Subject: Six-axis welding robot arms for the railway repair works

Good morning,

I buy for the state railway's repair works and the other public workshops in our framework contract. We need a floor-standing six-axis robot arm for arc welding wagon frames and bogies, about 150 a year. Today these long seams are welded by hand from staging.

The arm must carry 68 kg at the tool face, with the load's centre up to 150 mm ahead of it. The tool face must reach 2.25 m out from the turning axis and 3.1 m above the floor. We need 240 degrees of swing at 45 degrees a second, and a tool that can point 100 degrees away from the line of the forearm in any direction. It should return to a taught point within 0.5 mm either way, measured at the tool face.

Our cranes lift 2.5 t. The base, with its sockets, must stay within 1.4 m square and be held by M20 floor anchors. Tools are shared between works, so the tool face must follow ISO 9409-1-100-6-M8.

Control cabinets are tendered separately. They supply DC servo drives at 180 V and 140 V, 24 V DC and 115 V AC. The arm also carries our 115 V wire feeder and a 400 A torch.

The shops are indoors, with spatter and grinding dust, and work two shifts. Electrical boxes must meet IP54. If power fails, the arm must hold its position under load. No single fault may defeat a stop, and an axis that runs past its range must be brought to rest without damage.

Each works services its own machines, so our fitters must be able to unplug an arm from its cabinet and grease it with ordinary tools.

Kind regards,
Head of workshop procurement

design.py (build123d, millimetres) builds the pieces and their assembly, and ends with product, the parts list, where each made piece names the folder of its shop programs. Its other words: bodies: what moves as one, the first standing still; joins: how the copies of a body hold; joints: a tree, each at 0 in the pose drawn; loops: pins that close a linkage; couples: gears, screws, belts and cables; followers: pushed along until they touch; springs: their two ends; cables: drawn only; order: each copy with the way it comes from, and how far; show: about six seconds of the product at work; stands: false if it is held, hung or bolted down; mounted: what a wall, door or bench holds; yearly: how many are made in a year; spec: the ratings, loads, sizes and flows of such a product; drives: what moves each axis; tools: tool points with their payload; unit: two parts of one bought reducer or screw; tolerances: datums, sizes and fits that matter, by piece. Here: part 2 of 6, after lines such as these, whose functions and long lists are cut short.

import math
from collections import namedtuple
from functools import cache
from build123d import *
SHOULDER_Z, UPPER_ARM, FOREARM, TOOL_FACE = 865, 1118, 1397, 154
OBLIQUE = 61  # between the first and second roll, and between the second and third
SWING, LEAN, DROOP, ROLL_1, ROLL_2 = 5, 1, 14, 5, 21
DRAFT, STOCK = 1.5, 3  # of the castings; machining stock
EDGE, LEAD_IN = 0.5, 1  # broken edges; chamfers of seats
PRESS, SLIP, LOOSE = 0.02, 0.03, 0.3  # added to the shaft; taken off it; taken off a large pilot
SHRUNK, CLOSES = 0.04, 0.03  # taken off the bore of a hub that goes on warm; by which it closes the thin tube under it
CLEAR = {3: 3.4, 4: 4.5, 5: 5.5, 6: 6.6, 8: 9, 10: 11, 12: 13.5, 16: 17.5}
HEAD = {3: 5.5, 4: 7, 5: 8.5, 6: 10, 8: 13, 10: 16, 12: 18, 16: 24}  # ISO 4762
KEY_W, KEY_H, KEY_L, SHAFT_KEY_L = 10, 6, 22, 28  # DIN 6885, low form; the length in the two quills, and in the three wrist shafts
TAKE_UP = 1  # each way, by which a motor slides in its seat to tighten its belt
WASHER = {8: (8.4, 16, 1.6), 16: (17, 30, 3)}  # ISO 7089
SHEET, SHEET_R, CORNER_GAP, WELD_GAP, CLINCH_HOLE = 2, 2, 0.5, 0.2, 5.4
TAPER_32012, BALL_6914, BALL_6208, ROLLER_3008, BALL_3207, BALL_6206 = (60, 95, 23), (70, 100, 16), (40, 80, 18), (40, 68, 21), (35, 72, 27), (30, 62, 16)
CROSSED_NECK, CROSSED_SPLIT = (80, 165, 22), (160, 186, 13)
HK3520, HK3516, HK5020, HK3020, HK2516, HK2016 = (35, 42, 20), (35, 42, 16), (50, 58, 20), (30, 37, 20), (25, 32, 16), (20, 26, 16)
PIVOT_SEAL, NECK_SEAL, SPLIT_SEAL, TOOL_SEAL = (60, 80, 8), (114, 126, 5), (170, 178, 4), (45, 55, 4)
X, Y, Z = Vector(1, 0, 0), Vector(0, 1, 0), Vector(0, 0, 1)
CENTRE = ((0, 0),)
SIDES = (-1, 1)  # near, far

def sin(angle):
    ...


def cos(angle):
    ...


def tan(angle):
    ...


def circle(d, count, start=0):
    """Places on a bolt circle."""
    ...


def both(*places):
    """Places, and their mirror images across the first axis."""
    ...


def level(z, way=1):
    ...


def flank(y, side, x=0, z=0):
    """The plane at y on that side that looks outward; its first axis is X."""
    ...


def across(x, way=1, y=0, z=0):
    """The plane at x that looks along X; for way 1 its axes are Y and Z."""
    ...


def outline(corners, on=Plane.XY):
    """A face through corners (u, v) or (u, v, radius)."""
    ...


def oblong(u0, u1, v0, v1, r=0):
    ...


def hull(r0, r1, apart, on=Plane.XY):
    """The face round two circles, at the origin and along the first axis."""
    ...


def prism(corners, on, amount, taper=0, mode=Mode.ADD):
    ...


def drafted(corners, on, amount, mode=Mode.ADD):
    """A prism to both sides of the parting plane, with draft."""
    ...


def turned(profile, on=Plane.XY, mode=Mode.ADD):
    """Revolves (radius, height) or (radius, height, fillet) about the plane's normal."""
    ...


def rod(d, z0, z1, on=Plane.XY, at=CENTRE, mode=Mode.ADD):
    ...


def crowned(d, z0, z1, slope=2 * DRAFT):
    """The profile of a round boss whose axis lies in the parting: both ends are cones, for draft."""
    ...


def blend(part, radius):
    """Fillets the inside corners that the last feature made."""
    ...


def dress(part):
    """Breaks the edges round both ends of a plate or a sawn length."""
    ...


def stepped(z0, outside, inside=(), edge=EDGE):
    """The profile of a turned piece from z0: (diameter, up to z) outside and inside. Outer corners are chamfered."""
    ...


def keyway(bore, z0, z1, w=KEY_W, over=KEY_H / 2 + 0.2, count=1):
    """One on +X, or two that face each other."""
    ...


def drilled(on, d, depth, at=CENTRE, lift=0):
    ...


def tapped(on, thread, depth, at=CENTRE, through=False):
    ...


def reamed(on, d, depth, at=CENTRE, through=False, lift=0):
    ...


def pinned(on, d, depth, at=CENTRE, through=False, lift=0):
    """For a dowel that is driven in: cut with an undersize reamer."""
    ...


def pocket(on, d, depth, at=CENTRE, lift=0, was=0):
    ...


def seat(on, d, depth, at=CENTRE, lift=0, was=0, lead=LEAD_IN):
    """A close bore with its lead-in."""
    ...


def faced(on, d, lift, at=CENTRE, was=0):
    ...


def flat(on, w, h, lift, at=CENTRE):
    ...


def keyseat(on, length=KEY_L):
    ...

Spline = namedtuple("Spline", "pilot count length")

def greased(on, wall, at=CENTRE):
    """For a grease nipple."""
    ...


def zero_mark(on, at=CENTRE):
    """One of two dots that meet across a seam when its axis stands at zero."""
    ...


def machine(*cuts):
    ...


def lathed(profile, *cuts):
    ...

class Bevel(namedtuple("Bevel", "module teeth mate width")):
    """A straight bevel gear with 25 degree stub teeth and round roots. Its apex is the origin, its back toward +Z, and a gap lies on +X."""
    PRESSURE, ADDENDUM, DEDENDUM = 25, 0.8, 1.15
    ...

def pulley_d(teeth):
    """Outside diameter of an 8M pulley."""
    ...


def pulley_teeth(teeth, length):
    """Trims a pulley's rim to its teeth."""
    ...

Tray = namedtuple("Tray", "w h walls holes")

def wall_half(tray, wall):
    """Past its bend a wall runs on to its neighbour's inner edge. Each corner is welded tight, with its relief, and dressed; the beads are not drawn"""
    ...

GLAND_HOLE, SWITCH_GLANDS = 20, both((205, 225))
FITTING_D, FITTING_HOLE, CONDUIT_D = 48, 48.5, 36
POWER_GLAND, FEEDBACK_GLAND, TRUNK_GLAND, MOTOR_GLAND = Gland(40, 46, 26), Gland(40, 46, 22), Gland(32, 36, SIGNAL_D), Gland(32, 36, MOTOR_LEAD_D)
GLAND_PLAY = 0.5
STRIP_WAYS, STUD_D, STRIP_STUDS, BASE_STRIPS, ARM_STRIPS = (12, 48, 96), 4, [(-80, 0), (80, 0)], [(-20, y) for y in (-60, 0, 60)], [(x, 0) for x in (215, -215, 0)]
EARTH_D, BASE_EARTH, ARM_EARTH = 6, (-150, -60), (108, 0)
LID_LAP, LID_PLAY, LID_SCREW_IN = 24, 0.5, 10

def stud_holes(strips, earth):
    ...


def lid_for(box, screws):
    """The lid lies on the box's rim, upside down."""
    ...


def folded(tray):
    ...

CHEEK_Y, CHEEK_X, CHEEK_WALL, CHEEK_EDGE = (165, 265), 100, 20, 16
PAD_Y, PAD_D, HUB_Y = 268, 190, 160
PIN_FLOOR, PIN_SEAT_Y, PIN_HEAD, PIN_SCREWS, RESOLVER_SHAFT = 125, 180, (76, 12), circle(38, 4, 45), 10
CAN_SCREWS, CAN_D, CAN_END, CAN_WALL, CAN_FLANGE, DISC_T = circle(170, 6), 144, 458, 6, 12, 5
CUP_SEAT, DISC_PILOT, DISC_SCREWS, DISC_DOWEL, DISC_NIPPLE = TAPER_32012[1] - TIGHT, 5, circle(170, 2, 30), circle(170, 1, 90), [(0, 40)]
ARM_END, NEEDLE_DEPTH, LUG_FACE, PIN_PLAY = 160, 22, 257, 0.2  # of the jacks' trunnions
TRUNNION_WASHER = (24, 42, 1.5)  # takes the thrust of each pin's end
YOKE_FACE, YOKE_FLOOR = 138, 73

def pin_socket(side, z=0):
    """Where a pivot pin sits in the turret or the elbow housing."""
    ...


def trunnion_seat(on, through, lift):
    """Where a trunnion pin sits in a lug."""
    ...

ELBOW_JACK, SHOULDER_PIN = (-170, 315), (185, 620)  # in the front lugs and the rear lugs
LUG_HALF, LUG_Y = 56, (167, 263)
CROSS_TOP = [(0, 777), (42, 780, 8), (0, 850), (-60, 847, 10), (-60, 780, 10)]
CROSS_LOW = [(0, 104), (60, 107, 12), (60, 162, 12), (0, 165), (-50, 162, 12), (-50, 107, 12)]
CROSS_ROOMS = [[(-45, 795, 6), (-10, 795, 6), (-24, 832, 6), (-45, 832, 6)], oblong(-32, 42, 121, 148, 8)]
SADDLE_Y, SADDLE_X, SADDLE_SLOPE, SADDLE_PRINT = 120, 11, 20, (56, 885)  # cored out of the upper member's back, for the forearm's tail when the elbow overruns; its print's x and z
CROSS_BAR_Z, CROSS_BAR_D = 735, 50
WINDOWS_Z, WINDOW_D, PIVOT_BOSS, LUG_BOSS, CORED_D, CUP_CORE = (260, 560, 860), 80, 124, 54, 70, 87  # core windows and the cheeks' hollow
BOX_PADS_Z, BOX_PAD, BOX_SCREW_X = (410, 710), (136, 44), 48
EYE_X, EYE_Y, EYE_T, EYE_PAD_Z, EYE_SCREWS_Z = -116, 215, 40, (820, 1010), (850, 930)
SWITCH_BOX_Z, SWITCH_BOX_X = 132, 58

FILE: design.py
PIVOT_FACES = [flank(PAD_Y, side, z=z) for z in (0, UPPER_ARM) for side in SIDES]
LUG_SEATS = [flank(LUG_FACE, side, *at) for at in (ELBOW_JACK, SHOULDER_PIN) for side in SIDES]
BOX_TAPS = tapped(flank(PAD_Y, -1), 8, 12, [(side * BOX_SCREW_X, z) for z in BOX_PADS_Z for side in SIDES])
SWITCH_BOX_TAPS = tapped(flank(PAD_Y, -1), 6, 12, [(side * SWITCH_BOX_X, SWITCH_BOX_Z) for side in SIDES])
EYE_TAPS = tapped(across(EYE_X, -1), 12, 20, [(side * EYE_Y, z) for side in SIDES for z in EYE_SCREWS_Z])
UPPER_ARM_CUTS = [*[cut for on in PIVOT_FACES for cut in (faced(on, PAD_D + 8, 2 * STOCK, was=CUP_CORE), seat(on, CUP_SEAT, PAD_Y - PIN_SEAT_Y, was=CUP_CORE),
                                                          seat(on.offset(PIN_SEAT_Y - PAD_Y), PIVOT_SEAL[1], PIN_SEAT_Y - CHEEK_Y[0] + 1, was=CORED_D, lead=0), tapped(on, 6, 16, CAN_SCREWS))],
                  *[cut for on in PIVOT_FACES[::2] for cut in (tapped(on, 5, 14, DISC_SCREWS), pinned(on, 8, 9, DISC_DOWEL))],
                  *[cut for on in LUG_SEATS for cut in trunnion_seat(on, LUG_FACE - LUG_Y[0] + 1, 8)],
                  flat(flank(PAD_Y, -1), BOX_PAD[0] + 20, BOX_PAD[1] + 8, 8, [(0, z) for z in (SWITCH_BOX_Z, *BOX_PADS_Z)]), BOX_TAPS, SWITCH_BOX_TAPS,
                  flat(across(EYE_X, -1), 70, EYE_PAD_Z[1] - EYE_PAD_Z[0] + 8, STOCK, [(side * EYE_Y, sum(EYE_PAD_Z) / 2) for side in SIDES]), EYE_TAPS]


def lug(x, z, r):
    """A lug that stands out along X from the cheek's middle to hold a trunnion pin at x, z."""
    way, tip = math.copysign(1, x), abs(x) + LUG_HALF
    with BuildPart() as part:
        prism([(0, z - LUG_HALF - 8), (way * tip, z - LUG_HALF, r), (way * tip, z + LUG_HALF, r), (0, z + LUG_HALF + 8)], Plane.XZ.offset(-LUG_Y[1] - 5), LUG_Y[1] - LUG_Y[0] + 10)
        lean = (tip - CHEEK_X + 30) * tan(1.1)
        prism([(way * (CHEEK_X - 20), LUG_Y[0]), (way * (tip + 10), LUG_Y[0] + lean), (way * (tip + 10), LUG_Y[1] - lean), (way * (CHEEK_X - 20), LUG_Y[1])], Plane.XY, UPPER_ARM, mode=Mode.INTERSECT)
        fillet([e for face in part.faces().filter_by(lambda f: abs(f.normal_at().Y) > 0.9) for e in face.edges() if abs(e.center().X) > CHEEK_X - 19], 6)
    return part.part


@cache
def upper_arm_outside():
    (y0, y1), lean = CHEEK_Y, CHEEK_X * tan(1.1)
    half = [(0, y0), (CHEEK_X, y0 + lean, CHEEK_EDGE), (CHEEK_X, y1 - lean, CHEEK_EDGE), (0, y1)]
    with BuildPart() as cheek:
        prism(half + [(-u, v, r) for u, v, r in half[2:0:-1]], Plane.XY, UPPER_ARM)
        for z, way in ((0, 1), (UPPER_ARM, -1)):
            revolve(outline(half, level(z)), Axis((0, 0, z), Y * way), 180)
            turned([(0, y1 - 30), (PAD_D / 2, y1 - 30), (PAD_D / 2, PAD_Y + 2), (0, PAD_Y + 7)], flank(0, 1, z=z))
        add([lug(*ELBOW_JACK, 16), lug(*SHOULDER_PIN, LUG_HALF - 3)])
        prism(oblong(-EYE_Y - 28, -EYE_Y + 28, *EYE_PAD_Z, 8), across(-CHEEK_X + 5, -1), -EYE_X - CHEEK_X + 5 + STOCK, 3)
    with BuildPart() as part:
        add([cheek.part, cheek.part.mirror(Plane.XZ)])
        for section in (CROSS_TOP, CROSS_LOW):
            prism(section, Plane.XZ.offset(-y0 - 8), 2 * y0 + 16)
        rod(CROSS_BAR_D, -y0 - 8, y0 + 8, flank(0, 1, z=CROSS_BAR_Z))
        blend(part, 8)
        for z in (SWITCH_BOX_Z, *BOX_PADS_Z):
            drafted(oblong(-PAD_Y - 5, -y1 + 8, z - BOX_PAD[1] / 2, z + BOX_PAD[1] / 2), across(0), BOX_PAD[0] / 2)
    return part.part


def saddle_core():
    (_, low), (x, z, _), (back, top) = *CROSS_TOP[:2], SADDLE_PRINT
    under = [(u, low + (z - low) * u / x) for u in (SADDLE_X, back)]
    with BuildPart() as part:
        drafted(oblong(-SADDLE_Y, SADDLE_Y, low - 10, top), across(0), back)
        prism([*under, (back, top), (SADDLE_X - (top - under[0][1]) * tan(SADDLE_SLOPE), top)], Plane.XZ.offset(-SADDLE_Y - 1), 2 * SADDLE_Y + 2, mode=Mode.INTERSECT)
    return part.part


@cache
def upper_arm_cores(past=10):
    """The hollow of cheeks, lugs and cross members, the saddle and the four pivot holes; past: how far they stand out of the casting."""
    r, y0, y1, middle = CHEEK_X - CHEEK_WALL, CHEEK_Y[0] + CHEEK_WALL, CHEEK_Y[1] - CHEEK_WALL, sum(CHEEK_Y) / 2
    saddle = saddle_core()
    with BuildPart() as cheek:
        prism(oblong(-r, r, -r, UPPER_ARM + r, r), Plane.XZ.offset(-y1), y1 - y0)
        rod(PIVOT_BOSS, 0, PAD_Y, flank(0, 1), [(0, 0), (0, -UPPER_ARM)], Mode.SUBTRACT)
        fillet([e for e in cheek.edges() if e.bounding_box().size.Y < 1], 6)
        for x, z in (ELBOW_JACK, SHOULDER_PIN):
            half = LUG_HALF - 14
            prism(oblong(*sorted((0, x + math.copysign(half, x))), z - half, z + half, half - 2), Plane.XZ.offset(-middle - 23), 46)
            rod(LUG_BOSS, 0, PAD_Y, flank(0, 1, x, z), mode=Mode.SUBTRACT)
        for z in WINDOWS_Z:
            turned(crowned(WINDOW_D, middle, PAD_Y + past), flank(0, 1, z=z))
        for z in (0, UPPER_ARM):
            step = [(CORED_D / 2, PIN_SEAT_Y + 2), (CUP_CORE / 2, PIN_SEAT_Y + STOCK)]
            turned([*crowned(CORED_D, CHEEK_Y[0] - past, 0)[:2], *step, *crowned(CUP_CORE, 0, PAD_Y + past)[2:]], flank(0, 1, z=z))
    with BuildPart() as part:
        add([cheek.part, cheek.part.mirror(Plane.XZ), saddle])
        for section in CROSS_ROOMS:
            prism(section, Plane.XZ.offset(-middle), 2 * middle)
    return part.part


def make_upper_arm():
    with BuildPart() as part:
        add(upper_arm_outside())
        add(upper_arm_cores(), mode=Mode.SUBTRACT)
        machine(*UPPER_ARM_CUTS)
    return part.part


EYE_TOP, EYE_LOW, EYE_W, EYE_LEG, EYE_D = 1145, 822, 114, 64, 70
EYE_HOLES = drilled(across(-EYE_LEG, -1), CLEAR[12], EYE_LEG, [(-z, EYE_T / 2) for z in EYE_SCREWS_Z])


def eye_outline(stock=0):
    with BuildSketch() as sketch:
        add(outline([(stock, EYE_LOW), (stock, EYE_TOP), (-EYE_W, EYE_TOP, 6), (-EYE_W, EYE_TOP - 125, 15), (-EYE_LEG, EYE_TOP - 170, 40), (-EYE_LEG, EYE_LOW, 6)]))
        with Locations((-EYE_W / 2, EYE_TOP - EYE_W / 2)):
            Circle(EYE_D / 2, mode=Mode.SUBTRACT)
    return sketch.face()


def make_lifting_eye():
    with BuildPart() as part:
        extrude(eye_outline(), EYE_T, dir=Z)
        dress(part)
        machine(EYE_HOLES)
    return part.part


# The long terminal box: its X runs down the arm, wall 1 looks to the rear and wall 3 to the front.
ARM_BOX_Z = 560
ARM_FITTINGS = [(1, 345, 95), (1, -340, 60)]  # wall, along it, height: the conduit to the forearm, the conduit from the turret
ARM_TRUNK_GLAND, ARM_BLANKS = (1, -270, 60), [(1, u, 50) for u in (-190, -130, 110, 170, 230)]  # the feedback trunk; spare ways
ARM_GLANDS = [(1, -25, 70), (1, 40, 95), (1, -260, 125), (3, 180, 50), (3, 315, 50), (3, -295, 50), (3, -255, 95)]
ARM_MOTOR_GLANDS = [(1, -75, 95), (3, 225, 50)]  # shoulder and elbow
ARM_BOX_DEPTH, ARM_LID_SCREWS = 163, [(wall, u) for wall in (1, 3) for u in (-300, 0, 300)]
ARM_BOX = Tray(770, 156, [ARM_BOX_DEPTH] * 4, [(None, ARM_BOX_Z - z, side * BOX_SCREW_X, CLEAR[8]) for z in BOX_PADS_Z for side in SIDES]
               + [(*at, FITTING_HOLE) for at in ARM_FITTINGS] + [(*ARM_TRUNK_GLAND, TRUNK_GLAND.thread + GLAND_PLAY)] + [(*at, GLAND_HOLE) for at in ARM_GLANDS + ARM_BLANKS]
              + [(*at, MOTOR_GLAND.thread + GLAND_PLAY) for at in ARM_MOTOR_GLANDS] + stud_holes(ARM_STRIPS, ARM_EARTH) + [(*at, ARM_BOX_DEPTH - LID_SCREW_IN, CLINCH_HOLE) for at in ARM_LID_SCREWS])
ARM_LID = lid_for(ARM_BOX, ARM_LID_SCREWS)
ARM_BOX_LIP = 20  # the box is deeper than wide, so its front wall is welded onto a lip
ARM_TRAY = ARM_BOX._replace(walls=[*ARM_BOX.walls[:3], ARM_BOX_LIP], holes=[hole for hole in ARM_BOX.holes if hole[0] != 3])


def make_arm_box():
    return folded(ARM_TRAY)


def make_arm_box_front():
    half = wall_half(ARM_BOX, 3)
    with BuildPart() as part:
        prism(oblong(-half, half, ARM_BOX_LIP, ARM_BOX_DEPTH), Plane.XY, SHEET)
        for _, u, v, d in [hole for hole in ARM_BOX.holes if hole[0] == 3]:
            rod(d, 0, SHEET, at=[(u, v)], mode=Mode.SUBTRACT)
    return part.part


def make_arm_lid():
    return folded(ARM_LID)


# ================================================================ jacks; the trunnions are on Y, the screw on Z, the motor toward +X
BARREL_D, BARREL_TOP, PLATE_Z, ARM_D, JACK_CORE, ARM_CORE = 134, 75, (-80, -58), 96, 82, 34
MOTOR_X, PLATE_R = 178, (76, 82)
SCREW_D, LEAD, NUT_D, NUT_L, NUT_FLANGE, NUT_SCREWS = 40, 10, 63, 76, (93, 14), both(*[(39 * cos(a), 39 * sin(a)) for a in (15, 45, 135, 165)])  # DIN 69051 nut
SCREW_END, CROSS_PIN, SCREW_STOP = 32, 16, (46, 10)
# Past its working stroke a screw trips the overtravel switch. Going in, it then meets a buffer. Going out, the plate under its tip lifts a thimble against a friction ring spring under the nut.
# From full speed, with the brake closing after 40 ms, the shoulder's screw stands within 14 and the elbow's within 10, under 54 kN at most
OVERRUN_IN, FREE_RUN, SPRING_STROKE = 5, {"shoulder": 3, "elbow": 1}, {"shoulder": 13, "elbow": 9}
RING_SPRING, SPRING_SOLID, SPRING_ROOM = (52, 63, 77), 63, 65  # bore, outside and free length; closed length; the bore in which its rings swell
THIMBLE_D, THIMBLE_FLANGE, THIMBLE_LIP = 51, (62.8, 5), (42, 4)
NUT_Z = {"elbow": 158, "shoulder": 180}  # the nut's lower end
SPRING_Z = {jack: z - SPRING_SOLID - SPRING_STROKE[jack] for jack, z in NUT_Z.items()}
NUT_GREASE_Z, NIPPLE_PORT = 10, 10  # of the nut's grease hole and the quill's nipple over it; the plugged port in the neck before them
UPPER_BEARING_Z, LOWER_BEARING_Z, GREASE_RING_T = 48, -78, 0.3
QUILL_BORE, QUILL_COLLAR, QUILL_STEM, QUILL_HEAD, QUILL_END, QUILL_PITCH, LOCKNUT = 47, 72, 80, 56, -122, 2, (80, 13)  # KMK12 locknut
NUT_TEETH, MOTOR_TEETH, JACK_PULLEY_Z = 46, 24, (-108, -84)
MAIN_MOTOR_D, MAIN_PILOT, MAIN_SHAFT, MAIN_SCREWS = 160, 95, 28, circle(130, 4, 45)
NECK_SCREWS, NECK_BORE = circle(116, 4, 45), 96
COVER_Z, COVER_WALL, COVER_SCREWS = -130, 6, [*both((30, 69), (MOTOR_X, 72)), (MOTOR_X + 72, 0)]  # their bosses stand 5 or more from the belt
TAIL_D, TAIL_WALL, TAIL_SEAT, TAIL_BOSS, TAIL_END = 64, 4, 62, (82, -146), -340

JACK_UNDER, MOTOR_SEAT = level(PLATE_Z[0], -1), Plane((MOTOR_X, 0, PLATE_Z[1]), X, Z)
MOTOR_COUNTERBORES = pocket(Plane((MOTOR_X, 0, PLATE_Z[0]), X, -Z), 18, 11, MAIN_SCREWS)
NECK_TAPS, COVER_TAPS = tapped(level(BARREL_TOP), 6, 20, NECK_SCREWS), tapped(JACK_UNDER, 6, 12, COVER_SCREWS)


def needle_seat(side, stock):
    return [faced(flank(ARM_END, side), ARM_D + 4, stock, was=ARM_CORE - 4), seat(flank(ARM_END, side), HK3520[1], NEEDLE_DEPTH + TRUNNION_WASHER[2], was=ARM_CORE)]


JACK_CUTS = [flat(JACK_UNDER, MOTOR_X + sum(PLATE_R) + 8, 2 * PLATE_R[1] + 8, 6, [((MOTOR_X + PLATE_R[1] - PLATE_R[0]) / 2, 0)]),
             seat(JACK_UNDER, CUP_SEAT, LOWER_BEARING_Z + TAPER_32012[2] - PLATE_Z[0], was=JACK_CORE), COVER_TAPS,
             MOTOR_COUNTERBORES, drilled(MOTOR_COUNTERBORES.on, 10 + 2 * TAKE_UP, PLATE_Z[1] - PLATE_Z[0] + 4, MAIN_SCREWS),
             faced(level(BARREL_TOP), BARREL_D + 4, 7, was=JACK_CORE), seat(level(BARREL_TOP), CUP_SEAT, BARREL_TOP - UPPER_BEARING_Z, was=JACK_CORE), NECK_TAPS,
             pocket(MOTOR_SEAT, 2 * PLATE_R[1] + 6, 0, lift=6, was=JACK_CORE), pocket(MOTOR_SEAT, MAIN_PILOT + 2 * TAKE_UP, PLATE_Z[1] - PLATE_Z[0] + 1, was=JACK_CORE),
             *[cut for side in SIDES for cut in needle_seat(side, 6)]]


BARREL_FRONT = across(-BARREL_D / 2, -1)
JACK_GREASE = [tapped(BARREL_FRONT, 6, 9), drilled(BARREL_FRONT, 3, (BARREL_D - JACK_CORE) / 2 + 1)]  # into the room between the thrust bearings


def arm_core(past):
    """Lightens the two arms that carry the needle bearings."""
    half = [(ARM_CORE / 2, ARM_END + STOCK), (ARM_CORE / 2 - 2, ARM_END + past), (0, ARM_END + past + 1)]
    turned([(r, -y) for r, y in half[::-1]] + half, flank(0, 1))


@cache
def jack_outside():
    (z0, z1), wide, end = PLATE_Z, PLATE_R[1] + 2, ARM_END + STOCK
    with BuildPart() as part:
        extrude(hull(*PLATE_R, MOTOR_X, level(z0 - 10)), z1 - z0 + 20, dir=Z)
        prism([(-wide, z0 - 2), (0, z0 - 4.5), (wide, z0 - 2), (wide, z1 + 2), (0, z1 + 4.5), (-wide, z1 + 2)], across(-100), 400, mode=Mode.INTERSECT)
        turned([(0, z1 - 5), (BARREL_D / 2, z1 - 5), *crowned(BARREL_D, 0, BARREL_TOP + 2)[2:]])
        turned([(0, -end), (ARM_D / 2, -end), (ARM_D / 2 + end * tan(1.1), 0), (ARM_D / 2, end), (0, end)], flank(0, 1))
        blend(part, 4)
    return part.part


def jack_cores(past=10):
    with BuildPart() as part:
        turned(crowned(JACK_CORE, PLATE_Z[0] - past, BARREL_TOP + past))
        turned(crowned(JACK_CORE, PLATE_Z[0] - PLATE_Z[1] - past, past), MOTOR_SEAT)
        arm_core(past)
    return part.part


def make_jack_housing():
    with BuildPart() as part:
        add(jack_outside())
        add(jack_cores(), mode=Mode.SUBTRACT)
        machine(*JACK_CUTS, *JACK_GREASE)
    return part.part


COVER_HOLES = drilled(level(PLATE_Z[0]), CLEAR[6], PLATE_Z[0] - COVER_Z, COVER_SCREWS)
TAIL_FACE, COVER_RIM = level(TAIL_BOSS[1], -1), level(PLATE_Z[0] + STOCK)
COVER_CUTS = [faced(TAIL_FACE, TAIL_BOSS[0] + 4, STOCK), seat(TAIL_FACE, TAIL_SEAT, COVER_Z - TAIL_BOSS[1]), pocket(level(COVER_Z, -1), TAIL_D - 2 * TAIL_WALL, COVER_WALL + 1),
              JACK_CUTS[0]._replace(on=level(PLATE_Z[0])), COVER_HOLES]


def belt_cover_outside():
    with BuildPart() as part:
        extrude(hull(*PLATE_R, MOTOR_X, COVER_RIM), COVER_RIM.origin.Z - COVER_Z, dir=-Z, taper=DRAFT)
        fillet(part.faces().sort_by(Axis.Z)[0].edges(), 2)
        turned([(0, COVER_Z + 1), (TAIL_BOSS[0] / 2 + 4, COVER_Z + 1), (TAIL_BOSS[0] / 2, COVER_Z - 4), (TAIL_BOSS[0] / 2 - 1, TAIL_BOSS[1] - STOCK), (0, TAIL_BOSS[1] - STOCK)])
    return part.part


def belt_cover_core(past=5):
    mouth, depth = hull(*[r - COVER_WALL for r in PLATE_R], MOTOR_X, COVER_RIM), COVER_RIM.origin.Z - COVER_Z - COVER_WALL
    with BuildPart() as part:
        extrude(mouth, depth, dir=-Z, taper=2)
        fillet(part.faces().sort_by(Axis.Z)[0].edges(), 4)
        for u, v in COVER_SCREWS:
            turned([(0, 0), (6, 0), (7.2, -depth - 1), (0, -depth - 1)], Plane((u, v, COVER_RIM.origin.Z), X, Z), Mode.SUBTRACT)
        extrude(mouth, past, dir=Z, taper=5)
    return part.part


def make_belt_cover():
    with BuildPart() as part:
        add(belt_cover_outside())
        add(belt_cover_core(), mode=Mode.SUBTRACT)
        machine(*COVER_CUTS)
    return part.part


TAIL_TUBE = stepped(TAIL_END, [(TAIL_D, TAIL_BOSS[1] - 1), (TAIL_SEAT + 4 * PRESS, COVER_Z)], [(TAIL_D - 2 * TAIL_WALL, COVER_Z)])


def make_tail_tube():
    return lathed(TAIL_TUBE)


def quill_profile(jack):
    """The sleeve that carries the ball nut; M60 x 2 for the locknut at its lower end."""
    journal, shoulder, top = TAPER_32012[0], UPPER_BEARING_Z + TAPER_32012[2], NUT_Z[jack] + NUT_L
    head = [(QUILL_COLLAR, shoulder + 5), (QUILL_STEM, top - QUILL_HEAD), (NUT_FLANGE[0], top)]
    return stepped(QUILL_END, [(journal, JACK_PULLEY_Z[0] + 2), (journal + PRESS, shoulder), *head], [(QUILL_BORE, SPRING_Z[jack] - THIMBLE_FLANGE[1]), (NUT_D + SLIP, top)])


QUILL_KEY = keyseat(Plane((TAPER_32012[0] / 2, 0, sum(JACK_PULLEY_Z) / 2 + 4), Z, X))


def quill_cuts(jack):
    return [tapped(level(NUT_Z[jack] + NUT_L), 8, 18, NUT_SCREWS), QUILL_KEY, greased(across(-QUILL_STEM / 2, -1, z=NUT_Z[jack] + NUT_GREASE_Z), (QUILL_STEM - NUT_D) / 2)]


def quill(jack):
    with BuildPart() as part:
        turned(quill_profile(jack))
        rod(SPRING_ROOM, SPRING_Z[jack], NUT_Z[jack], mode=Mode.SUBTRACT)
        machine(*quill_cuts(jack))
    return part.part


def make_elbow_quill():
    return quill("elbow")


def make_shoulder_quill():
    return quill("shoulder")


# Its flange lies under the ring spring; its lip meets the nut just as the spring closes.
THIMBLE = stepped(-THIMBLE_FLANGE[1], [(THIMBLE_FLANGE[0], 0), (THIMBLE_D, SPRING_SOLID)], [(SCREW_STOP[0] + 2 * LOOSE, SPRING_SOLID - THIMBLE_LIP[1]), (THIMBLE_LIP[0], SPRING_SOLID)])


def make_stop_thimble():
    return lathed(THIMBLE)


# lip: the bore of the lip that stops it on its shaft's end; then it has two keyways, and no hub
Pulley = namedtuple("Pulley", "teeth bore face hub hub_d lip", defaults=(0,))
PULLEY_LIP = 2


def pulley_profile(p):
    return stepped(0, [(pulley_d(p.teeth), p.face)] + [(p.hub_d, p.face + p.hub)] * bool(p.hub), [(p.lip, PULLEY_LIP)] * bool(p.lip) + [(p.bore, p.face + p.hub)])


def pulley(p):
    with BuildPart() as part:
        turned(pulley_profile(p))
        pulley_teeth(p.teeth, p.face + p.hub)
        keyway(p.bore, 0, p.face + p.hub, count=1 + bool(p.lip))
    return part.part


NUT_PULLEY = Pulley(NUT_TEETH, TAPER_32012[0] + 0.1, JACK_PULLEY_Z[1] - JACK_PULLEY_Z[0], LOWER_BEARING_Z - GREASE_RING_T - JACK_PULLEY_Z[1], 72)


def make_nut_pulley():
    return pulley(NUT_PULLEY)


NECK_TOP, NECK_FLANGE, NECK_TUBE, CUFF = {"elbow": 187, "shoulder": 272}, 12, NECK_BORE + 8, (130, 14)
NECK_GROOVE = (140, 4, 1.5)  # height, width and depth
NECK_LIP, JACK_BUFFER = (252, 266), (44, 90)  # inside the bellows the elbow's neck closes over the nut, and carries a buffer for the yoke
ELBOW_NECK = stepped(BARREL_TOP, [(BARREL_D, BARREL_TOP + 35), (CUFF[0], NECK_TOP["elbow"]), (NECK_TUBE, NECK_LIP[1])], [(NECK_BORE, NECK_LIP[0]), (JACK_BUFFER[0], NECK_LIP[1])], 1.5)
SHOULDER_NECK = stepped(BARREL_TOP, [(BARREL_D, BARREL_TOP + NECK_FLANGE), (NECK_TUBE, NECK_TOP["shoulder"])], [(NECK_BORE, NECK_TOP["shoulder"])], LEAD_IN)
ELBOW_NECK_HOLES = drilled(level(NECK_TOP["elbow"]), 7.5, NECK_TOP["elbow"] - BARREL_TOP, NECK_SCREWS)
SHOULDER_NECK_HOLES = drilled(level(BARREL_TOP, -1), CLEAR[6], NECK_FLANGE, NECK_SCREWS)
NECK_PORTS = {jack: drilled(across(-d / 2, -1, z=NUT_Z[jack] + NUT_GREASE_Z), NIPPLE_PORT, (d - NECK_BORE) / 2) for jack, d in (("shoulder", NECK_TUBE), ("elbow", CUFF[0]))}


def make_elbow_neck():
    z, w, deep = NECK_GROOVE
    with BuildPart() as part:
        turned(ELBOW_NECK)
        turned(oblong(CUFF[0] / 2 - deep, CUFF[0], z, z + w), mode=Mode.SUBTRACT)
        machine(ELBOW_NECK_HOLES, NECK_PORTS["elbow"])
    return part.part


def make_shoulder_neck():
    return lathed(SHOULDER_NECK, SHOULDER_NECK_HOLES, NECK_PORTS["shoulder"])


STOP_PAD_T = 12


def make_stop_pad():  # on the shoulder neck's flange, where the crosshead's shroud comes down
    with BuildPart() as part:
        rod(BARREL_D + 4, 0, STOP_PAD_T)
        rod(NECK_TUBE - 1, 0, STOP_PAD_T, mode=Mode.SUBTRACT)
        for u, v in NECK_SCREWS:
            prism(oblong(-2 * HEAD[6], HEAD[6] / 2 + 1, -HEAD[6] / 2 - 1, HEAD[6] / 2 + 1, 5), Plane((u, v, 0), (u, v, 0), Z), STOP_PAD_T, mode=Mode.SUBTRACT)
    return part.part


# The yoke and the crosshead have their pins on Y, and the screw below them.
YOKE_Y, YOKE_X, YOKE_BAR, YOKE_BOSS = (102, 141), 42, (-232, -186), -246
YOKE_PIN_Z = -212
YOKE_SEATS = [flank(YOKE_FACE, side) for side in SIDES]
YOKE_CUTS = [faced(level(YOKE_BOSS, -1), CUFF[0] + 4, 7), seat(level(YOKE_BOSS, -1), SCREW_END, YOKE_BAR[1] - YOKE_BOSS + 4),
             *[cut for on in YOKE_SEATS for cut in trunnion_seat(on, YOKE_FACE - YOKE_Y[0] + 1, 4)],
             pinned(across(YOKE_X, z=YOKE_PIN_Z), CROSS_PIN, 2 * YOKE_X, through=True)]


@cache
def yoke_casting():
    (y0, y1), (z0, z1) = YOKE_Y, YOKE_BAR
    side = [(80, YOKE_BOSS - 2), (80, z0 - 11), (YOKE_X + 2, z0 + 4), (YOKE_X + 2, 100)]  # the boss's back slopes away from the forearm's underside
    with BuildPart() as part:
        drafted([(-y1, z0, 10), (y1, z0, 10), (y1, 60), (y0, 60), (y0, z1, 16), (-y0, z1, 16), (-y0, 60), (-y1, 60)], across(0), YOKE_X)
        prism([(-YOKE_X, z0 - 5), (YOKE_X, z0 - 5), (YOKE_X, YOKE_X, YOKE_X), (-YOKE_X, YOKE_X, YOKE_X)], Plane.XZ.offset(-y1 - 5), 2 * y1 + 10, mode=Mode.INTERSECT)
        turned([(0, YOKE_BOSS - 8), (CUFF[0] / 2, YOKE_BOSS - 8), (CUFF[0] / 2, z0 + 3, 2), (0, z0 + 10)])
        prism([(0, YOKE_BOSS - 4.5), *side, *[(-x, z) for x, z in side[::-1]]], Plane.XZ.offset(-y1 - 5), 2 * y1 + 10, mode=Mode.INTERSECT)
    return part.part


def make_yoke():
    with BuildPart() as part:
        add(yoke_casting())
        machine(*YOKE_CUTS)
    return part.part


CROSSHEAD_D, CROSSHEAD_TOP, SHROUD_D, SHROUD_WALL, SHROUD_END = 90, 48, 136, 8, -228
CROSSHEAD_UNDER, BELLOWS_ROOM = -22, 94  # the shoulder's bellows folds up into this recess
# The crown is faced right across: the drive case passes close over it with the forearm fully up.
CROSSHEAD_CUTS = [faced(level(CROSSHEAD_TOP), CROSSHEAD_D, 6, was=SCREW_END - 8), seat(level(CROSSHEAD_TOP), SCREW_END, CROSSHEAD_TOP - CROSSHEAD_UNDER + 1, was=SCREW_END - 8),
                  *[cut for side in SIDES for cut in needle_seat(side, 6)], pinned(across(CROSSHEAD_TOP), CROSS_PIN, 2 * CROSSHEAD_TOP + 12, through=True, lift=12),
                  faced(level(SHROUD_END, -1), SHROUD_D + 4, 7, was=SHROUD_D - 2 * SHROUD_WALL)]


@cache
def crosshead_outside():
    with BuildPart() as part:
        turned([*crowned(SHROUD_D, SHROUD_END - 2, 0)[:2], (SHROUD_D / 2, -45, 20), (CROSSHEAD_TOP + 3, -15, 20), (CROSSHEAD_TOP + 1, CROSSHEAD_TOP + 2, 20), (0, CROSSHEAD_TOP + 5)])
        turned(crowned(CROSSHEAD_D, -ARM_END - 2, ARM_END + 2), flank(0, 1))
        blend(part, 4)
    return part.part


def crosshead_core(past=10):
    with BuildPart() as part:
        turned([*crowned(SHROUD_D - 2 * SHROUD_WALL, SHROUD_END - past, 0)[:2], (SHROUD_D / 2 - SHROUD_WALL, -CROSSHEAD_TOP, 7), (BELLOWS_ROOM / 2, -CROSSHEAD_TOP, 4),
                (BELLOWS_ROOM / 2, CROSSHEAD_UNDER, 2), (SCREW_END / 2 - 4, CROSSHEAD_UNDER), *crowned(SCREW_END - 8, 0, CROSSHEAD_TOP + past)[2:]])
        arm_core(past)
    return part.part


def make_crosshead():
    with BuildPart() as part:
        add(crosshead_outside())
        add(crosshead_core(), mode=Mode.SUBTRACT)
        machine(*CROSSHEAD_CUTS)
    return part.part


# ================================================================ forearm; the elbow is its origin, the wrist on -X
BEAM_Y, BEAM_TOP, BEAM_LOW, BEAM_R, BEAM_WALL = 95, 135, -66, 16, 12
JOINT_X, NOSE_X, NOSE_Y, NOSE_FACE, REAR_FACE, END_WALL = -325, -950, 99, -1178, 330, 25
NOSE_ROWS = [(NOSE_X, NOSE_Y, 140, -92, 20, 45), (-1010, NOSE_Y, 143, -88, 24, 55), (-1115, NOSE_Y, 135, -88, 45, 75), (NOSE_FACE, NOSE_Y, 126, -96, 60, 88)]  # x, half width, top, bottom, radii
YOKE_PIN = (-247, -36)
HUB_D, COLLAR_X, COLLAR_D, TAIL_BARREL_D, REAR_OPENING = 120, (95, 185), 204, 196, 154
JOINT_SCREWS = [(side * 67 * cos(a), 67 * sin(a)) for a in (-35, 15, 65) for side in SIDES]
JOINT_DOWELS, SHAFT_HOLE, DRIVER_HOLE, NOSE_HOLE = [(side * 60, 100) for side in SIDES], 84, 108, 130
PLATE_SCREWS, PLATE_DOWELS, PLATE_T = circle(175, 8, 22.5), circle(175, 2), 20
JOINT_PIN_IN, PLATE_PIN_IN = 12, 10  # how deep the round dowels are driven into the elbow housing
DIAMOND_L, DIAMOND_SHANK, DIAMOND_SUNK, DIAMOND_STEP, DIAMOND_PLAY = 24, 13, 0.1, 2, 0.03  # each dowel's mate: its head is a step thinner than its shank, which the joint shuts in
NOSE_SCREWS, NOSE_PLATE_T = circle(148, 10), 6
FEEDER_X, FEEDER_Y, FEEDER_T, FEEDER_SCREWS = (-700, -380), (-90, 150), 20, both((-680, 60), (-400, 60))
FEEDER_FEET = [(x, y) for x in (-650, -470) for y in (-62, 120)]
ROD_X, ROD_Y, ROD_D, ROD_TURN, ROD_DEPTH = -975, 55, 16, 5, 20
HAND_HOLE, HAND_COVER_D, HAND_SCREWS = Plane((-195, 0, BEAM_LOW), X, -Z), 150, circle(132, 4, 45)  # under the elbow housing, for the joint's screws
HAND_HOLE_D = 110
NOSE_LUG = (NOSE_X - 16, 26, 16)  # x, diameter and height, under the nose
JUNCTION_X = -95
JUNCTION_SCREWS = [(JUNCTION_X + side * 44, 0) for side in SIDES]


def beam(x, half, top, low, top_r, low_r):
    """The forearm's section: widest at the wrist's axis, where its pattern parts."""
    lean = tan(1.1)
    near = [(-half, 0), (-half - low * lean, low, low_r), (half + low * lean, low, low_r), (half, 0), (half - top * lean, top, top_r), (top * lean - half, top, top_r)]
    return outline(near, across(x))

def beam_row(x, inset=0):
    return x, BEAM_Y - inset, BEAM_TOP - inset, BEAM_LOW + inset, max(BEAM_R - inset, 8), max(BEAM_R - inset, 8)


def end_draft(x0, x1, past=2):
    """Trims a body whose pattern parts at z = 0 to x0 and x1, with stock and draft."""
    rise = 160 * tan(1.1)
    prism([(x0 - past - rise, 0), (x0 - past, -160), (x1 + past, -160), (x1 + past + rise, 0), (x1 + past, 160), (x0 - past, 160)], Plane.XZ.offset(-200), 400, mode=Mode.INTERSECT)


HOUSING_FRONT, HOUSING_REAR = across(JOINT_X, -1), across(REAR_FACE)
JOINT_HOLES = drilled(HOUSING_FRONT, CLEAR[10], END_WALL, JOINT_SCREWS)
JUNCTION_TAPS, HAND_TAPS = tapped(level(BEAM_TOP), 6, BEAM_WALL, JUNCTION_SCREWS, True), tapped(HAND_HOLE, 6, BEAM_WALL, HAND_SCREWS, True)
HOUSING_CUTS = [flat(HOUSING_FRONT, 2 * BEAM_Y + 8, BEAM_TOP - BEAM_LOW + 8, 6, [(0, (BEAM_TOP + BEAM_LOW) / 2)]), JOINT_HOLES, pinned(HOUSING_FRONT, 10, JOINT_PIN_IN, JOINT_DOWELS),
                faced(HOUSING_REAR, TAIL_BARREL_D + 4, 6, was=REAR_OPENING), tapped(HOUSING_REAR, 8, 18, PLATE_SCREWS), pinned(HOUSING_REAR, 8, 12, PLATE_DOWELS),
                *[cut for side in SIDES for cut in (faced(flank(HUB_Y - 4, side), HUB_D + 4, 8), *pin_socket(side), pocket(flank(BEAM_Y - 2, side, *YOKE_PIN), 50, 0, lift=3),
                                                    seat(flank(BEAM_Y - 2, side, *YOKE_PIN), HK3520[1], BEAM_Y - 2 - YOKE_FLOOR))], JUNCTION_TAPS, HAND_TAPS]


@cache
def housing_outside():
    (c0, c1), r = COLLAR_X, TAIL_BARREL_D / 2
    with BuildPart() as part:
        loft([beam(*beam_row(JOINT_X - 10)), beam(*beam_row(20)), beam(c0 + 30, BEAM_Y - 4, 92, BEAM_LOW, 40, 30)], ruled=True)
        turned([(0, c0 - 45), (55, c0 - 45), (COLLAR_D / 2, c0, 20), (COLLAR_D / 2, c1, 2), (r, c1 + 4), (r, REAR_FACE + 10), (0, REAR_FACE + 10)], across(0))
        end_draft(JOINT_X, REAR_FACE)
        turned(crowned(HUB_D, 2 - HUB_Y, HUB_Y - 2), flank(0, 1))
        blend(part, 6)
    return part.part


@cache
def housing_core(past=10):
    r = TAIL_BARREL_D / 2 - BEAM_WALL
    with BuildPart() as part:
        loft([beam(*beam_row(JOINT_X + END_WALL, BEAM_WALL)), beam(*beam_row(15, BEAM_WALL)), beam(COLLAR_X[0] + 20, 72, 78, BEAM_LOW + BEAM_WALL, 40, 12)], ruled=True)
        turned([(0, COLLAR_X[0] - 25), (48, COLLAR_X[0] - 25), (r, COLLAR_X[0] + 10, 15), (r, REAR_FACE - END_WALL - 12, 8), (REAR_OPENING / 2, REAR_FACE - END_WALL),
                *crowned(REAR_OPENING, 0, REAR_FACE + past)[2:]], across(0))
        turned(crowned(SHAFT_HOLE, JOINT_X, JOINT_X + 2 * END_WALL), across(0))
        turned(crowned(SHAFT_HOLE + 14, JOINT_X - past, JOINT_X + 10), across(0))  # the ledge takes the clamps
        turned([(0, -2 * BEAM_WALL), (HAND_HOLE_D / 2, -2 * BEAM_WALL), (HAND_HOLE_D / 2, 0), (HAND_HOLE_D / 2 - past / 10, past), (0, past)], HAND_HOLE)
        for side in SIDES:
            turned([(0, YOKE_FLOOR - 7), (31, YOKE_FLOOR - 7, 4), (36, BEAM_Y), (0, BEAM_Y)], flank(0, side, *YOKE_PIN), Mode.SUBTRACT)
    return part.part


def make_elbow_housing():
    with BuildPart() as part:
        add(housing_outside())
        add(housing_core(), mode=Mode.SUBTRACT)
        machine(*HOUSING_CUTS)
    return part.part


def make_hand_cover():
    with BuildPart() as part:
        rod(HAND_COVER_D, 0, SHEET)
        rod(CLEAR[6], 0, SHEET, at=HAND_SCREWS, mode=Mode.SUBTRACT)
    return part.part


FOREARM_REAR, FOREARM_FRONT = across(JOINT_X), across(NOSE_FACE, -1)
NOSE_TAPS = tapped(FOREARM_FRONT.offset(-CROSSED_NECK[2]), 5, 14, NOSE_SCREWS)
FEEDER_TAPS = tapped(level(BEAM_TOP), 8, BEAM_WALL, FEEDER_SCREWS, True)
ROD_SEAT = Plane((ROD_X, ROD_Y, NOSE_ROWS[0][2] - 1), X, Z)
FOREARM_CUTS = [flat(FOREARM_REAR, *HOUSING_CUTS[0].size, 6, HOUSING_CUTS[0].at), tapped(FOREARM_REAR, 10, END_WALL, JOINT_SCREWS, True), reamed(FOREARM_REAR, 10, 14, JOINT_DOWELS[1:]),
                reamed(FOREARM_REAR, 10 - DIAMOND_STEP, 14, JOINT_DOWELS[:1]),
                flat(FOREARM_FRONT, 2 * NOSE_Y + 8, 236, 6, [(0, 15)]), seat(FOREARM_FRONT, CROSSED_NECK[1] + LOOSE / 2, CROSSED_NECK[2], was=NOSE_HOLE), NOSE_TAPS,
                FEEDER_TAPS, pocket(ROD_SEAT, 32, 0, lift=4), tapped(ROD_SEAT, ROD_D, ROD_DEPTH, through=True)]


@cache
def forearm_outside():
    with BuildPart() as part:
        rows = [(NOSE_X + 10, *beam_row(0)[1:]), *NOSE_ROWS, (NOSE_FACE - 10, *NOSE_ROWS[-1][1:])]
        loft([beam(*row) for row in (beam_row(JOINT_X + 10), *rows)], ruled=True)
        end_draft(NOSE_FACE, JOINT_X)
        x, d, h = NOSE_LUG
        turned([(0, -6), (d / 2 + 2, -6), (d / 2, h, 4), (0, h)], Plane((x, 0, NOSE_ROWS[0][3]), X, -Z))
    return part.part


@cache
def forearm_core(past=10):
    inside = [(x, half - BEAM_WALL, top - BEAM_WALL, low + BEAM_WALL, max(a - BEAM_WALL, 8), b - BEAM_WALL) for x, half, top, low, a, b in NOSE_ROWS[:3]]
    with BuildPart() as part:
        loft([beam(*row) for row in (beam_row(JOINT_X - END_WALL, BEAM_WALL), beam_row(NOSE_X - 6, BEAM_WALL), (NOSE_X - 30, *inside[0][1:]), inside[1], (NOSE_FACE + 45, *inside[2][1:]))], ruled=True)
        turned(crowned(NOSE_HOLE, NOSE_FACE - past, NOSE_FACE + 60), across(0))
        turned([(0, JOINT_X - 2 * END_WALL), (DRIVER_HOLE / 2 - 4, JOINT_X - 2 * END_WALL), (DRIVER_HOLE / 2, JOINT_X - END_WALL), (DRIVER_HOLE / 2, JOINT_X - 11),
                (DRIVER_HOLE / 2 + 5, JOINT_X - 10.5), *crowned(DRIVER_HOLE + 10, 0, JOINT_X + past)[2:]], across(0))  # the ledge takes the clamps
        turned([(0, -ROD_DEPTH), (ROD_D - 1, -ROD_DEPTH, 3), (ROD_D + 4, 0), (0, 0)], ROD_SEAT, Mode.SUBTRACT)
    return part.part


def make_forearm():
    with BuildPart() as part:
        add(forearm_outside())
        add(forearm_core(), mode=Mode.SUBTRACT)
        machine(*FOREARM_CUTS)
    return part.part


def nose_outline():
    return Plane.XY * across(NOSE_FACE).to_local_coords(beam(*NOSE_ROWS[-1]))


NOSE_PLATE_HOLES = drilled(level(NOSE_PLATE_T), CLEAR[5], NOSE_PLATE_T, NOSE_SCREWS)
NOSE_PLATE_CUTS = [seat(level(NOSE_PLATE_T), NECK_SEAL[1], NOSE_PLATE_T + 0.5, was=NECK_SEAL[1] - 2, lead=EDGE), NOSE_PLATE_HOLES,
                   zero_mark(level(NOSE_PLATE_T), [(0, NECK_SEAL[1] / 2 + 4)])]


def make_nose_plate():
    with BuildPart() as part:
        extrude(nose_outline(), NOSE_PLATE_T, dir=Z)
        machine(*NOSE_PLATE_CUTS)
    return part.part


FEEDER_PLATE_CUTS = [drilled(level(FEEDER_T), CLEAR[8], FEEDER_T, FEEDER_SCREWS), tapped(level(FEEDER_T), 8, FEEDER_T, FEEDER_FEET, True)]


def make_feeder_plate():  # insulates the live feeder from the arm
    with BuildPart() as part:
        prism(oblong(*FEEDER_X, *FEEDER_Y), Plane.XY, FEEDER_T)
        machine(*FEEDER_PLATE_CUTS)
    return part.part


# The rod that holds the torch lead clear of the wrist: straight, bend, straight, ... in the plane y = 0 from its foot.
ROD_RUN, ROD_BENDS, ROD_BEND_R, ROD_THREAD = (48, 110, 385), (50, 40), 42, 32
SPOOL = stepped(0, [(28, 100), (64, 112)], edge=LEAD_IN)
SPOOL_HOLE = drilled(across(14, z=16), ROD_D + 0.1, 28)
SPOOL_CUTS = [SPOOL_HOLE, tapped(level(0, -1), 6, 10, through=True)]


def rod_path():
    """The rod's middle line, and the place at its end."""
    place, edges = Location(), []
    for run, bend in zip(ROD_RUN, (*ROD_BENDS, 0)):
        edges.append(Edge.make_line(place.position, (place * Pos(0, 0, run)).position))
        place *= Pos(0, 0, run)
        if bend:
            middle, end = [place * Pos(-ROD_BEND_R, 0, 0) * Rot(0, -angle, 0) * Pos(ROD_BEND_R, 0, 0) for angle in (bend / 2, bend)]
            edges.append(Edge.make_three_point_arc(place.position, middle.position, end.position))
            place = end
    return Wire(edges), place


def make_lead_rod():
    with BuildPart() as part:
        with BuildSketch():
            Circle(ROD_D / 2)
        sweep(path=rod_path()[0])
    return part.part


def make_lead_post():
    return lathed(SPOOL, *SPOOL_CUTS)


# ---------------------------------------------------------------- wrist drive; Z runs to the rear from the housing's rear face, Y is up
CASE_HALF, CASE_TOP, CASE_SHOULDER, CASE_WAIST, CASE_LOW, CASE_WALL = 186, 410, 322, 25, -99, 7
CASE_DEPTH, CASE_STEP_Y, CASE_STEP_DEPTH = 162, 80, 120
CASE_SCREWS = [(side * u, v) for u, v in ((70, 386), (171, 290), (171, 55)) for side in SIDES]
WRIST_MOTORS = [(-98, 203), (98, 203), (0, 336)]  # first, second and third roll
GEARHEAD_PILOT, GEARHEAD_SCREWS, GEARHEAD_SHAFT, GEARHEAD_RATIO = 56, circle(84, 4, 45), BALL_6206[0] + PRESS / 2, 50
SLEEVE_SPIGOT, SLEEVE_FLANGE, SLEEVE_TUBE = 64, (100, 8), 70  # of the sleeves that carry a bearing out to the second and third roll's pulleys
SUPPORT_WASHER = (70, 90, 3.5)  # DIN 988, on each side of the tail bearing
# The three belts fill the case from the plate to its floor. At each drive's current limit they pull 175, 160 and 155 N for each mm of their width
DRIVER_TEETH, WRIST_TEETH, WRIST_BELTS, BELT_ROOM, PULLEY_GAP = 28, (58, 39, 28), (36, 30, 30), 2, 2
PULLEY_FACES = [width + BELT_ROOM for width in WRIST_BELTS]
BELT_PLANES = [2 * SUPPORT_WASHER[2] + BALL_6914[2] + sum(PULLEY_FACES[:k]) + k * PULLEY_GAP for k in range(3)]


def case_outline(inset=0, low=CASE_LOW):
    half = [(75 - inset / 2, low + inset, 50), (CASE_HALF - inset, CASE_WAIST + inset / 2, 50), (CASE_HALF - inset, CASE_SHOULDER - inset / 2, 40), (70 - inset / 2, CASE_TOP - inset, 70)]
    return half + [(-u, v, r) for u, v, r in half[::-1]]


PLATE_REAR = level(PLATE_T)
PLATE_HOLES, CASE_HOLES = drilled(PLATE_REAR, CLEAR[8], PLATE_T, PLATE_SCREWS), drilled(PLATE_REAR, CLEAR[6], PLATE_T, CASE_SCREWS)
GEARHEAD_HOLES = drilled(PLATE_REAR, 8 + 2 * TAKE_UP, PLATE_T, [(u + du, v + dv) for u, v in WRIST_MOTORS for du, dv in GEARHEAD_SCREWS])
# The outer belt runs close over the plate, so the screws under it are sunk.
PLATE_COUNTERBORES, GEARHEAD_COUNTERBORES = pocket(PLATE_REAR, 15, 8.5, PLATE_SCREWS), pocket(PLATE_REAR, WASHER[8][1] + 2 * TAKE_UP + 1, 10.5, GEARHEAD_HOLES.at[:4])
# The tail bearing's outer ring slides in its bore: the neck bearing alone holds the shafts endwise.
PLATE_BORES = [(BALL_6914[1], CENTRE), (GEARHEAD_PILOT + 2 * TAKE_UP, WRIST_MOTORS[:1]), (SLEEVE_SPIGOT + 2 * TAKE_UP, WRIST_MOTORS[1:])]
PLATE_ROUGH = [(d - 6, at) for d, at in PLATE_BORES]
MOTOR_PLATE_CUTS = [*[seat(PLATE_REAR, d, PLATE_T + 0.5, at, was=rough) for (d, at), (rough, _) in zip(PLATE_BORES, PLATE_ROUGH)],
                    PLATE_COUNTERBORES, GEARHEAD_COUNTERBORES, PLATE_HOLES, CASE_HOLES, GEARHEAD_HOLES, reamed(PLATE_REAR, 8, PLATE_T, PLATE_DOWELS[:1], True),
                    reamed(PLATE_REAR, 8 - DIAMOND_STEP, PLATE_T, PLATE_DOWELS[1:], True)]


def motor_plate_outline():
    with BuildSketch() as sketch:
        add(outline(case_outline()))
        for d, at in PLATE_ROUGH:
            with Locations(*at):
                Circle(d / 2, mode=Mode.SUBTRACT)
    return sketch.face()


def make_motor_plate():
    with BuildPart() as part:
        extrude(motor_plate_outline(), PLATE_T, dir=Z)
        dress(part)
        machine(*MOTOR_PLATE_CUTS)
    return part.part


SLEEVE_ENDS = [z - 4 for z in BELT_PLANES[1:]]
SLEEVE_HOLES = drilled(level(PLATE_T + SLEEVE_FLANGE[1]), CLEAR[8], SLEEVE_FLANGE[1], GEARHEAD_SCREWS)


def sleeve_profile(end):
    """Centred on the gearhead's pilot, so that both move as one when the belt is tightened."""
    return stepped(0.5, [(SLEEVE_SPIGOT, PLATE_T), (SLEEVE_FLANGE[0], PLATE_T + SLEEVE_FLANGE[1]), (SLEEVE_TUBE, end)], [(GEARHEAD_PILOT, 8), (GEARHEAD_PILOT - 2, end - BALL_6206[2]), (BALL_6206[1], end)])


def make_middle_sleeve():
    return lathed(sleeve_profile(SLEEVE_ENDS[0]), SLEEVE_HOLES)


def make_inner_sleeve():
    return lathed(sleeve_profile(SLEEVE_ENDS[1]), SLEEVE_HOLES)


CASE_TAPS = tapped(level(0, -1), 6, 18, [(u, -v) for u, v in CASE_SCREWS])
CASE_CUTS = [flat(level(0, -1), 2 * CASE_HALF + 8, CASE_TOP - CASE_LOW + 8, 2 * STOCK, [(0, -(CASE_TOP + CASE_LOW) / 2)]), CASE_TAPS]


def case_body(wall):
    """The case's outside, or with a wall the room in it."""
    depth, step = CASE_DEPTH - wall, CASE_STEP_DEPTH - wall
    side = [(CASE_LOW - 5 + wall, -STOCK), (CASE_TOP + 5, -STOCK), (CASE_TOP + 5, depth), (CASE_STEP_Y + wall, depth, 8), (CASE_STEP_Y + wall - 4, step, 8), (CASE_LOW + 46 + wall, step, 16)]
    with BuildPart() as part:
        prism(case_outline(wall), level(-STOCK), depth + STOCK, 2)
        fillet(part.faces().sort_by(Axis.Z)[-1].edges(), 14 - wall)
        prism(side, across(-CASE_HALF - 5), 2 * CASE_HALF + 10, mode=Mode.INTERSECT)
    return part.part


def case_core(past=5):
    """The room in the case, less a lug for each screw."""
    room = case_body(CASE_WALL)
    with BuildPart() as part:
        add(room)
        for u, v in CASE_SCREWS:
            out = Vector(u, v - CASE_SHOULDER) if v > CASE_SHOULDER else Vector(u, 0)
            prism(oblong(-8, 30, -8, 8, 7.5), Plane((u, v, -STOCK), out, Z), 32, mode=Mode.SUBTRACT)
        extrude(outline(case_outline(CASE_WALL), level(-STOCK)), past, dir=-Z, taper=5)
    return part.part


def make_drive_case():
    outside, room = case_body(0), case_core()
    with BuildPart() as part:
        add(outside)
        add(room, mode=Mode.SUBTRACT)
        machine(*CASE_CUTS)
    return part.part


# ---------------------------------------------------------------- the three concentric shafts; Z runs to the rear from the wrist's centre
NECK_FACE, CASE_S = FOREARM + NOSE_FACE, FOREARM + REAR_FACE
NECK_BOLTS, NECK_DOWELS, DRIVE_FLANGE_T, PILOT_IN = circle(97, 10), circle(97, 2, 90), 12, 4
DRIVE_FACE = NECK_FACE + CROSSED_NECK[2]
MIDDLE_END, INNER_END = 265, 310
MIDDLE_PINS, INNER_PINS = [(8, s, turn + more) for s, turn in ((227, 0), (240, 45)) for more in (0, 90)], [(6, s, 0) for s in (275, 287, 299)]  # diameter, place and angle of each cross hole
GRIND, KEY_LAND = 0.5, 2  # a side, from the drawn tube to its seats; from its keyseats to its end
Tube = namedtuple("Tube", "d bore start end journal front rear")  # journal: its length; front, rear: length of the ground bores
TUBE_ENDS, NEEDLE_SPAN = [CASE_S + z + face - PULLEY_LIP for z, face in zip(BELT_PLANES, PULLEY_FACES)], 100  # two needle bearings so far apart carry each overhung pulley
JOURNAL = TUBE_ENDS[1] - TUBE_ENDS[0] + HK5020[2] + NEEDLE_SPAN + 6
OUTER_TUBE = Tube(BALL_6914[0] + 2 * GRIND, HK5020[1] - 2 * GRIND, DRIVE_FACE + DRIVE_FLANGE_T, TUBE_ENDS[0], TUBE_ENDS[0] - CASE_S, 0, HK5020[2] + NEEDLE_SPAN)
MIDDLE_TUBE = Tube(HK5020[0] + 2 * GRIND, HK3020[1] - 2 * GRIND, NECK_FACE - PILOT_IN, TUBE_ENDS[1], JOURNAL, MIDDLE_END - NECK_FACE + PILOT_IN + 1, HK3020[2] + NEEDLE_SPAN)
INNER_TUBE = Tube(HK3020[0] + 2 * GRIND, HK2016[0] - 2 * GRIND, MIDDLE_END + 0.2, TUBE_ENDS[2], JOURNAL, INNER_END - MIDDLE_END + 1, 0)
TUBE_PINS = {MIDDLE_TUBE: MIDDLE_PINS, INNER_TUBE: INNER_PINS}


def cross_hole(d, s, turn, through, kind=reamed):
    return kind(Plane(Rot(0, 0, turn) * across(through / 2, z=s).location), d, through, through=True)


def tube_keyseats(tube):
    """Two that face each other, closed at both ends."""
    return [keyseat(Plane((side * (tube.d / 2 - GRIND), 0, tube.end - KEY_LAND - SHAFT_KEY_L / 2), Z, X * side), SHAFT_KEY_L) for side in SIDES]


def pulley_seat(tube):
    """Where the pulley's grip on the tube begins."""
    return CASE_S + BELT_PLANES[TUBE_ENDS.index(tube.end)]


def tube_pin_holes(tube):
    return [cross_hole(*pin, tube.d, pinned) for pin in TUBE_PINS.get(tube, ())]


def tube_bores(tube):
    """The ground bores: diameter, from and to. The needles' seat is N6; under its pulley it is wider by as much as the pulley closes it."""
    size, hub = tube.bore + 2 * GRIND, pulley_seat(tube)
    return [(size, tube.start, tube.start + tube.front)] * bool(tube.front) + [(size - CLOSES, tube.end - tube.rear, hub), (size, hub, tube.end)] * bool(tube.rear)


def journal_d(tube):
    return tube.d - 2 * GRIND + (PRESS if tube == OUTER_TUBE else 0)


def torque_tube(tube):
    with BuildPart() as part:
        rod(tube.d, tube.start, tube.end - tube.journal)
        rod(journal_d(tube), tube.end - tube.journal, tube.end)
        rod(tube.bore, tube.start, tube.end, mode=Mode.SUBTRACT)
        for bore in tube_bores(tube):
            rod(*bore, mode=Mode.SUBTRACT)
        machine(*tube_keyseats(tube), *tube_pin_holes(tube))
    return part.part


def make_outer_shaft():
    return torque_tube(OUTER_TUBE)


def make_middle_shaft():
    return torque_tube(MIDDLE_TUBE)


def make_inner_shaft():
    return torque_tube(INNER_TUBE)


DRIVE_FLANGE = stepped(NECK_FACE - PILOT_IN, [(CROSSED_NECK[0] - SLIP, DRIVE_FACE), (110, OUTER_TUBE.start), (OUTER_TUBE.bore - 0.2, OUTER_TUBE.start + 10)],
                       [(68, NECK_FACE + 4), (MIDDLE_TUBE.d + 2, OUTER_TUBE.start + 10)])
DRIVE_HOLES = drilled(level(OUTER_TUBE.start), CLEAR[5], DRIVE_FLANGE_T, NECK_BOLTS)
DRIVE_CUTS = [DRIVE_HOLES, reamed(DRIVE_HOLES.on, 6, DRIVE_FLANGE_T, NECK_DOWELS, True)]


def make_drive_flange():
    return lathed(DRIVE_FLANGE, *DRIVE_CUTS)


# Shrunk on over two keys, so that the reversing torque can't work them loose. The keys alone would bear the steady torque with 85 MPa on their flanks.
WRIST_PULLEYS = [Pulley(teeth, journal_d(tube) - SHRUNK, face, 0, 0, tube.bore + 3) for teeth, face, tube in zip(WRIST_TEETH, PULLEY_FACES, (OUTER_TUBE, MIDDLE_TUBE, INNER_TUBE))]


def make_outer_pulley():
    return pulley(WRIST_PULLEYS[0])


def make_middle_pulley():
    return pulley(WRIST_PULLEYS[1])


def make_inner_pulley():
    return pulley(WRIST_PULLEYS[2])


# ================================================================ three-roll wrist; Z of both halves is the oblique axis
BALL_R, BALL_ROOM, RIM_R, DOME_R, DOME_ROOM = 95, 85, 107, 93, 80
SPLIT_Z, RING_T, RING_GAP, SPLIT_SCREWS = -2, 6, 0.5, circle(200, 5, ROLL_2)
RIM_Z = SPLIT_Z + CROSSED_SPLIT[2]
NECK_D, NECK_FLANGE_S, NECK_CORE = 84, 185, 60
NECK_RIB_T, NECK_RIB_S = 8, 100  # four ribs run from the neck's flange toward the ball
SKIRT_RING, SKIRT_SCREWS = (166, 3), circle(152, 8, 22.5)  # clamps the split bearing's inner ring
POLE_D, REAR_POLE, FRONT_POLE, POLE_SCREWS, POLE_DOWELS, CAP_SCREWS = 72, 90, 88, circle(56, 6), circle(56, 2, 90), circle(54, 4, 45)
BOSS_D, BOSS_FACE, BOSS_CORE, RETAINER_T, RETAINER_SCREWS = 92, 136, (20, 64), 5, circle(81, 4, 45)
NECK_AXIS, TOOL_AXIS = Vector(sin(OBLIQUE), 0, -cos(OBLIQUE)), Vector(sin(OBLIQUE), 0, cos(OBLIQUE))
NECK, BOSS = Plane((0, 0, 0), Y, NECK_AXIS), Plane((0, 0, 0), Y, TOOL_AXIS)
# Two nested bevel pairs of one ratio, and a third to the tool
BIG_PINION, BIG_WHEEL, SMALL_PINION, SMALL_WHEEL = Bevel(5, 12, 20, 17), Bevel(5, 20, 12, 17), Bevel(3.5, 12, 20, 15), Bevel(3.5, 20, 12, 15)
FRONT_BEARING_S, REAR_BEARING_S, SPINDLE_BEARING_Z = 104, NECK_FACE - PILOT_IN - BALL_6208[2], 72
SPINDLE_PILOT, SPINDLE_FILLET, SLEEVE_D, SPINDLE_SPLINE, SLEEVE_SPLINE = 30, 2, 44, Spline(HK2516[0], 12, 24), Spline(39, 18, 8)
# Each mesh and end play is set at assembly: the shims behind the thrust washers and the middle pinion are chosen by thickness, and the tool washer is ground to suit.
THRUST_T, END_PLAY, PINION_SHIM = 3, 0.02, (40, 50, 0.5)  # THRUST_T: a thrust washer with its shim
THRUST_SHIM_T = 1
IDLER_SHIM, INNER_SHIM = (HK2516[0], SLEEVE_D, THRUST_SHIM_T), (HK2016[0], 35, THRUST_SHIM_T)
WHEEL_FACE = round(BIG_WHEEL.blank()[0][1], 1)  # from the centre to the toe of the big wheel, and to the front half's thrust face
WHEEL_BACK, WHEEL_HUB_Z = WHEEL_FACE - THRUST_T - END_PLAY, 67  # the idler wheels' back, and the big wheel's
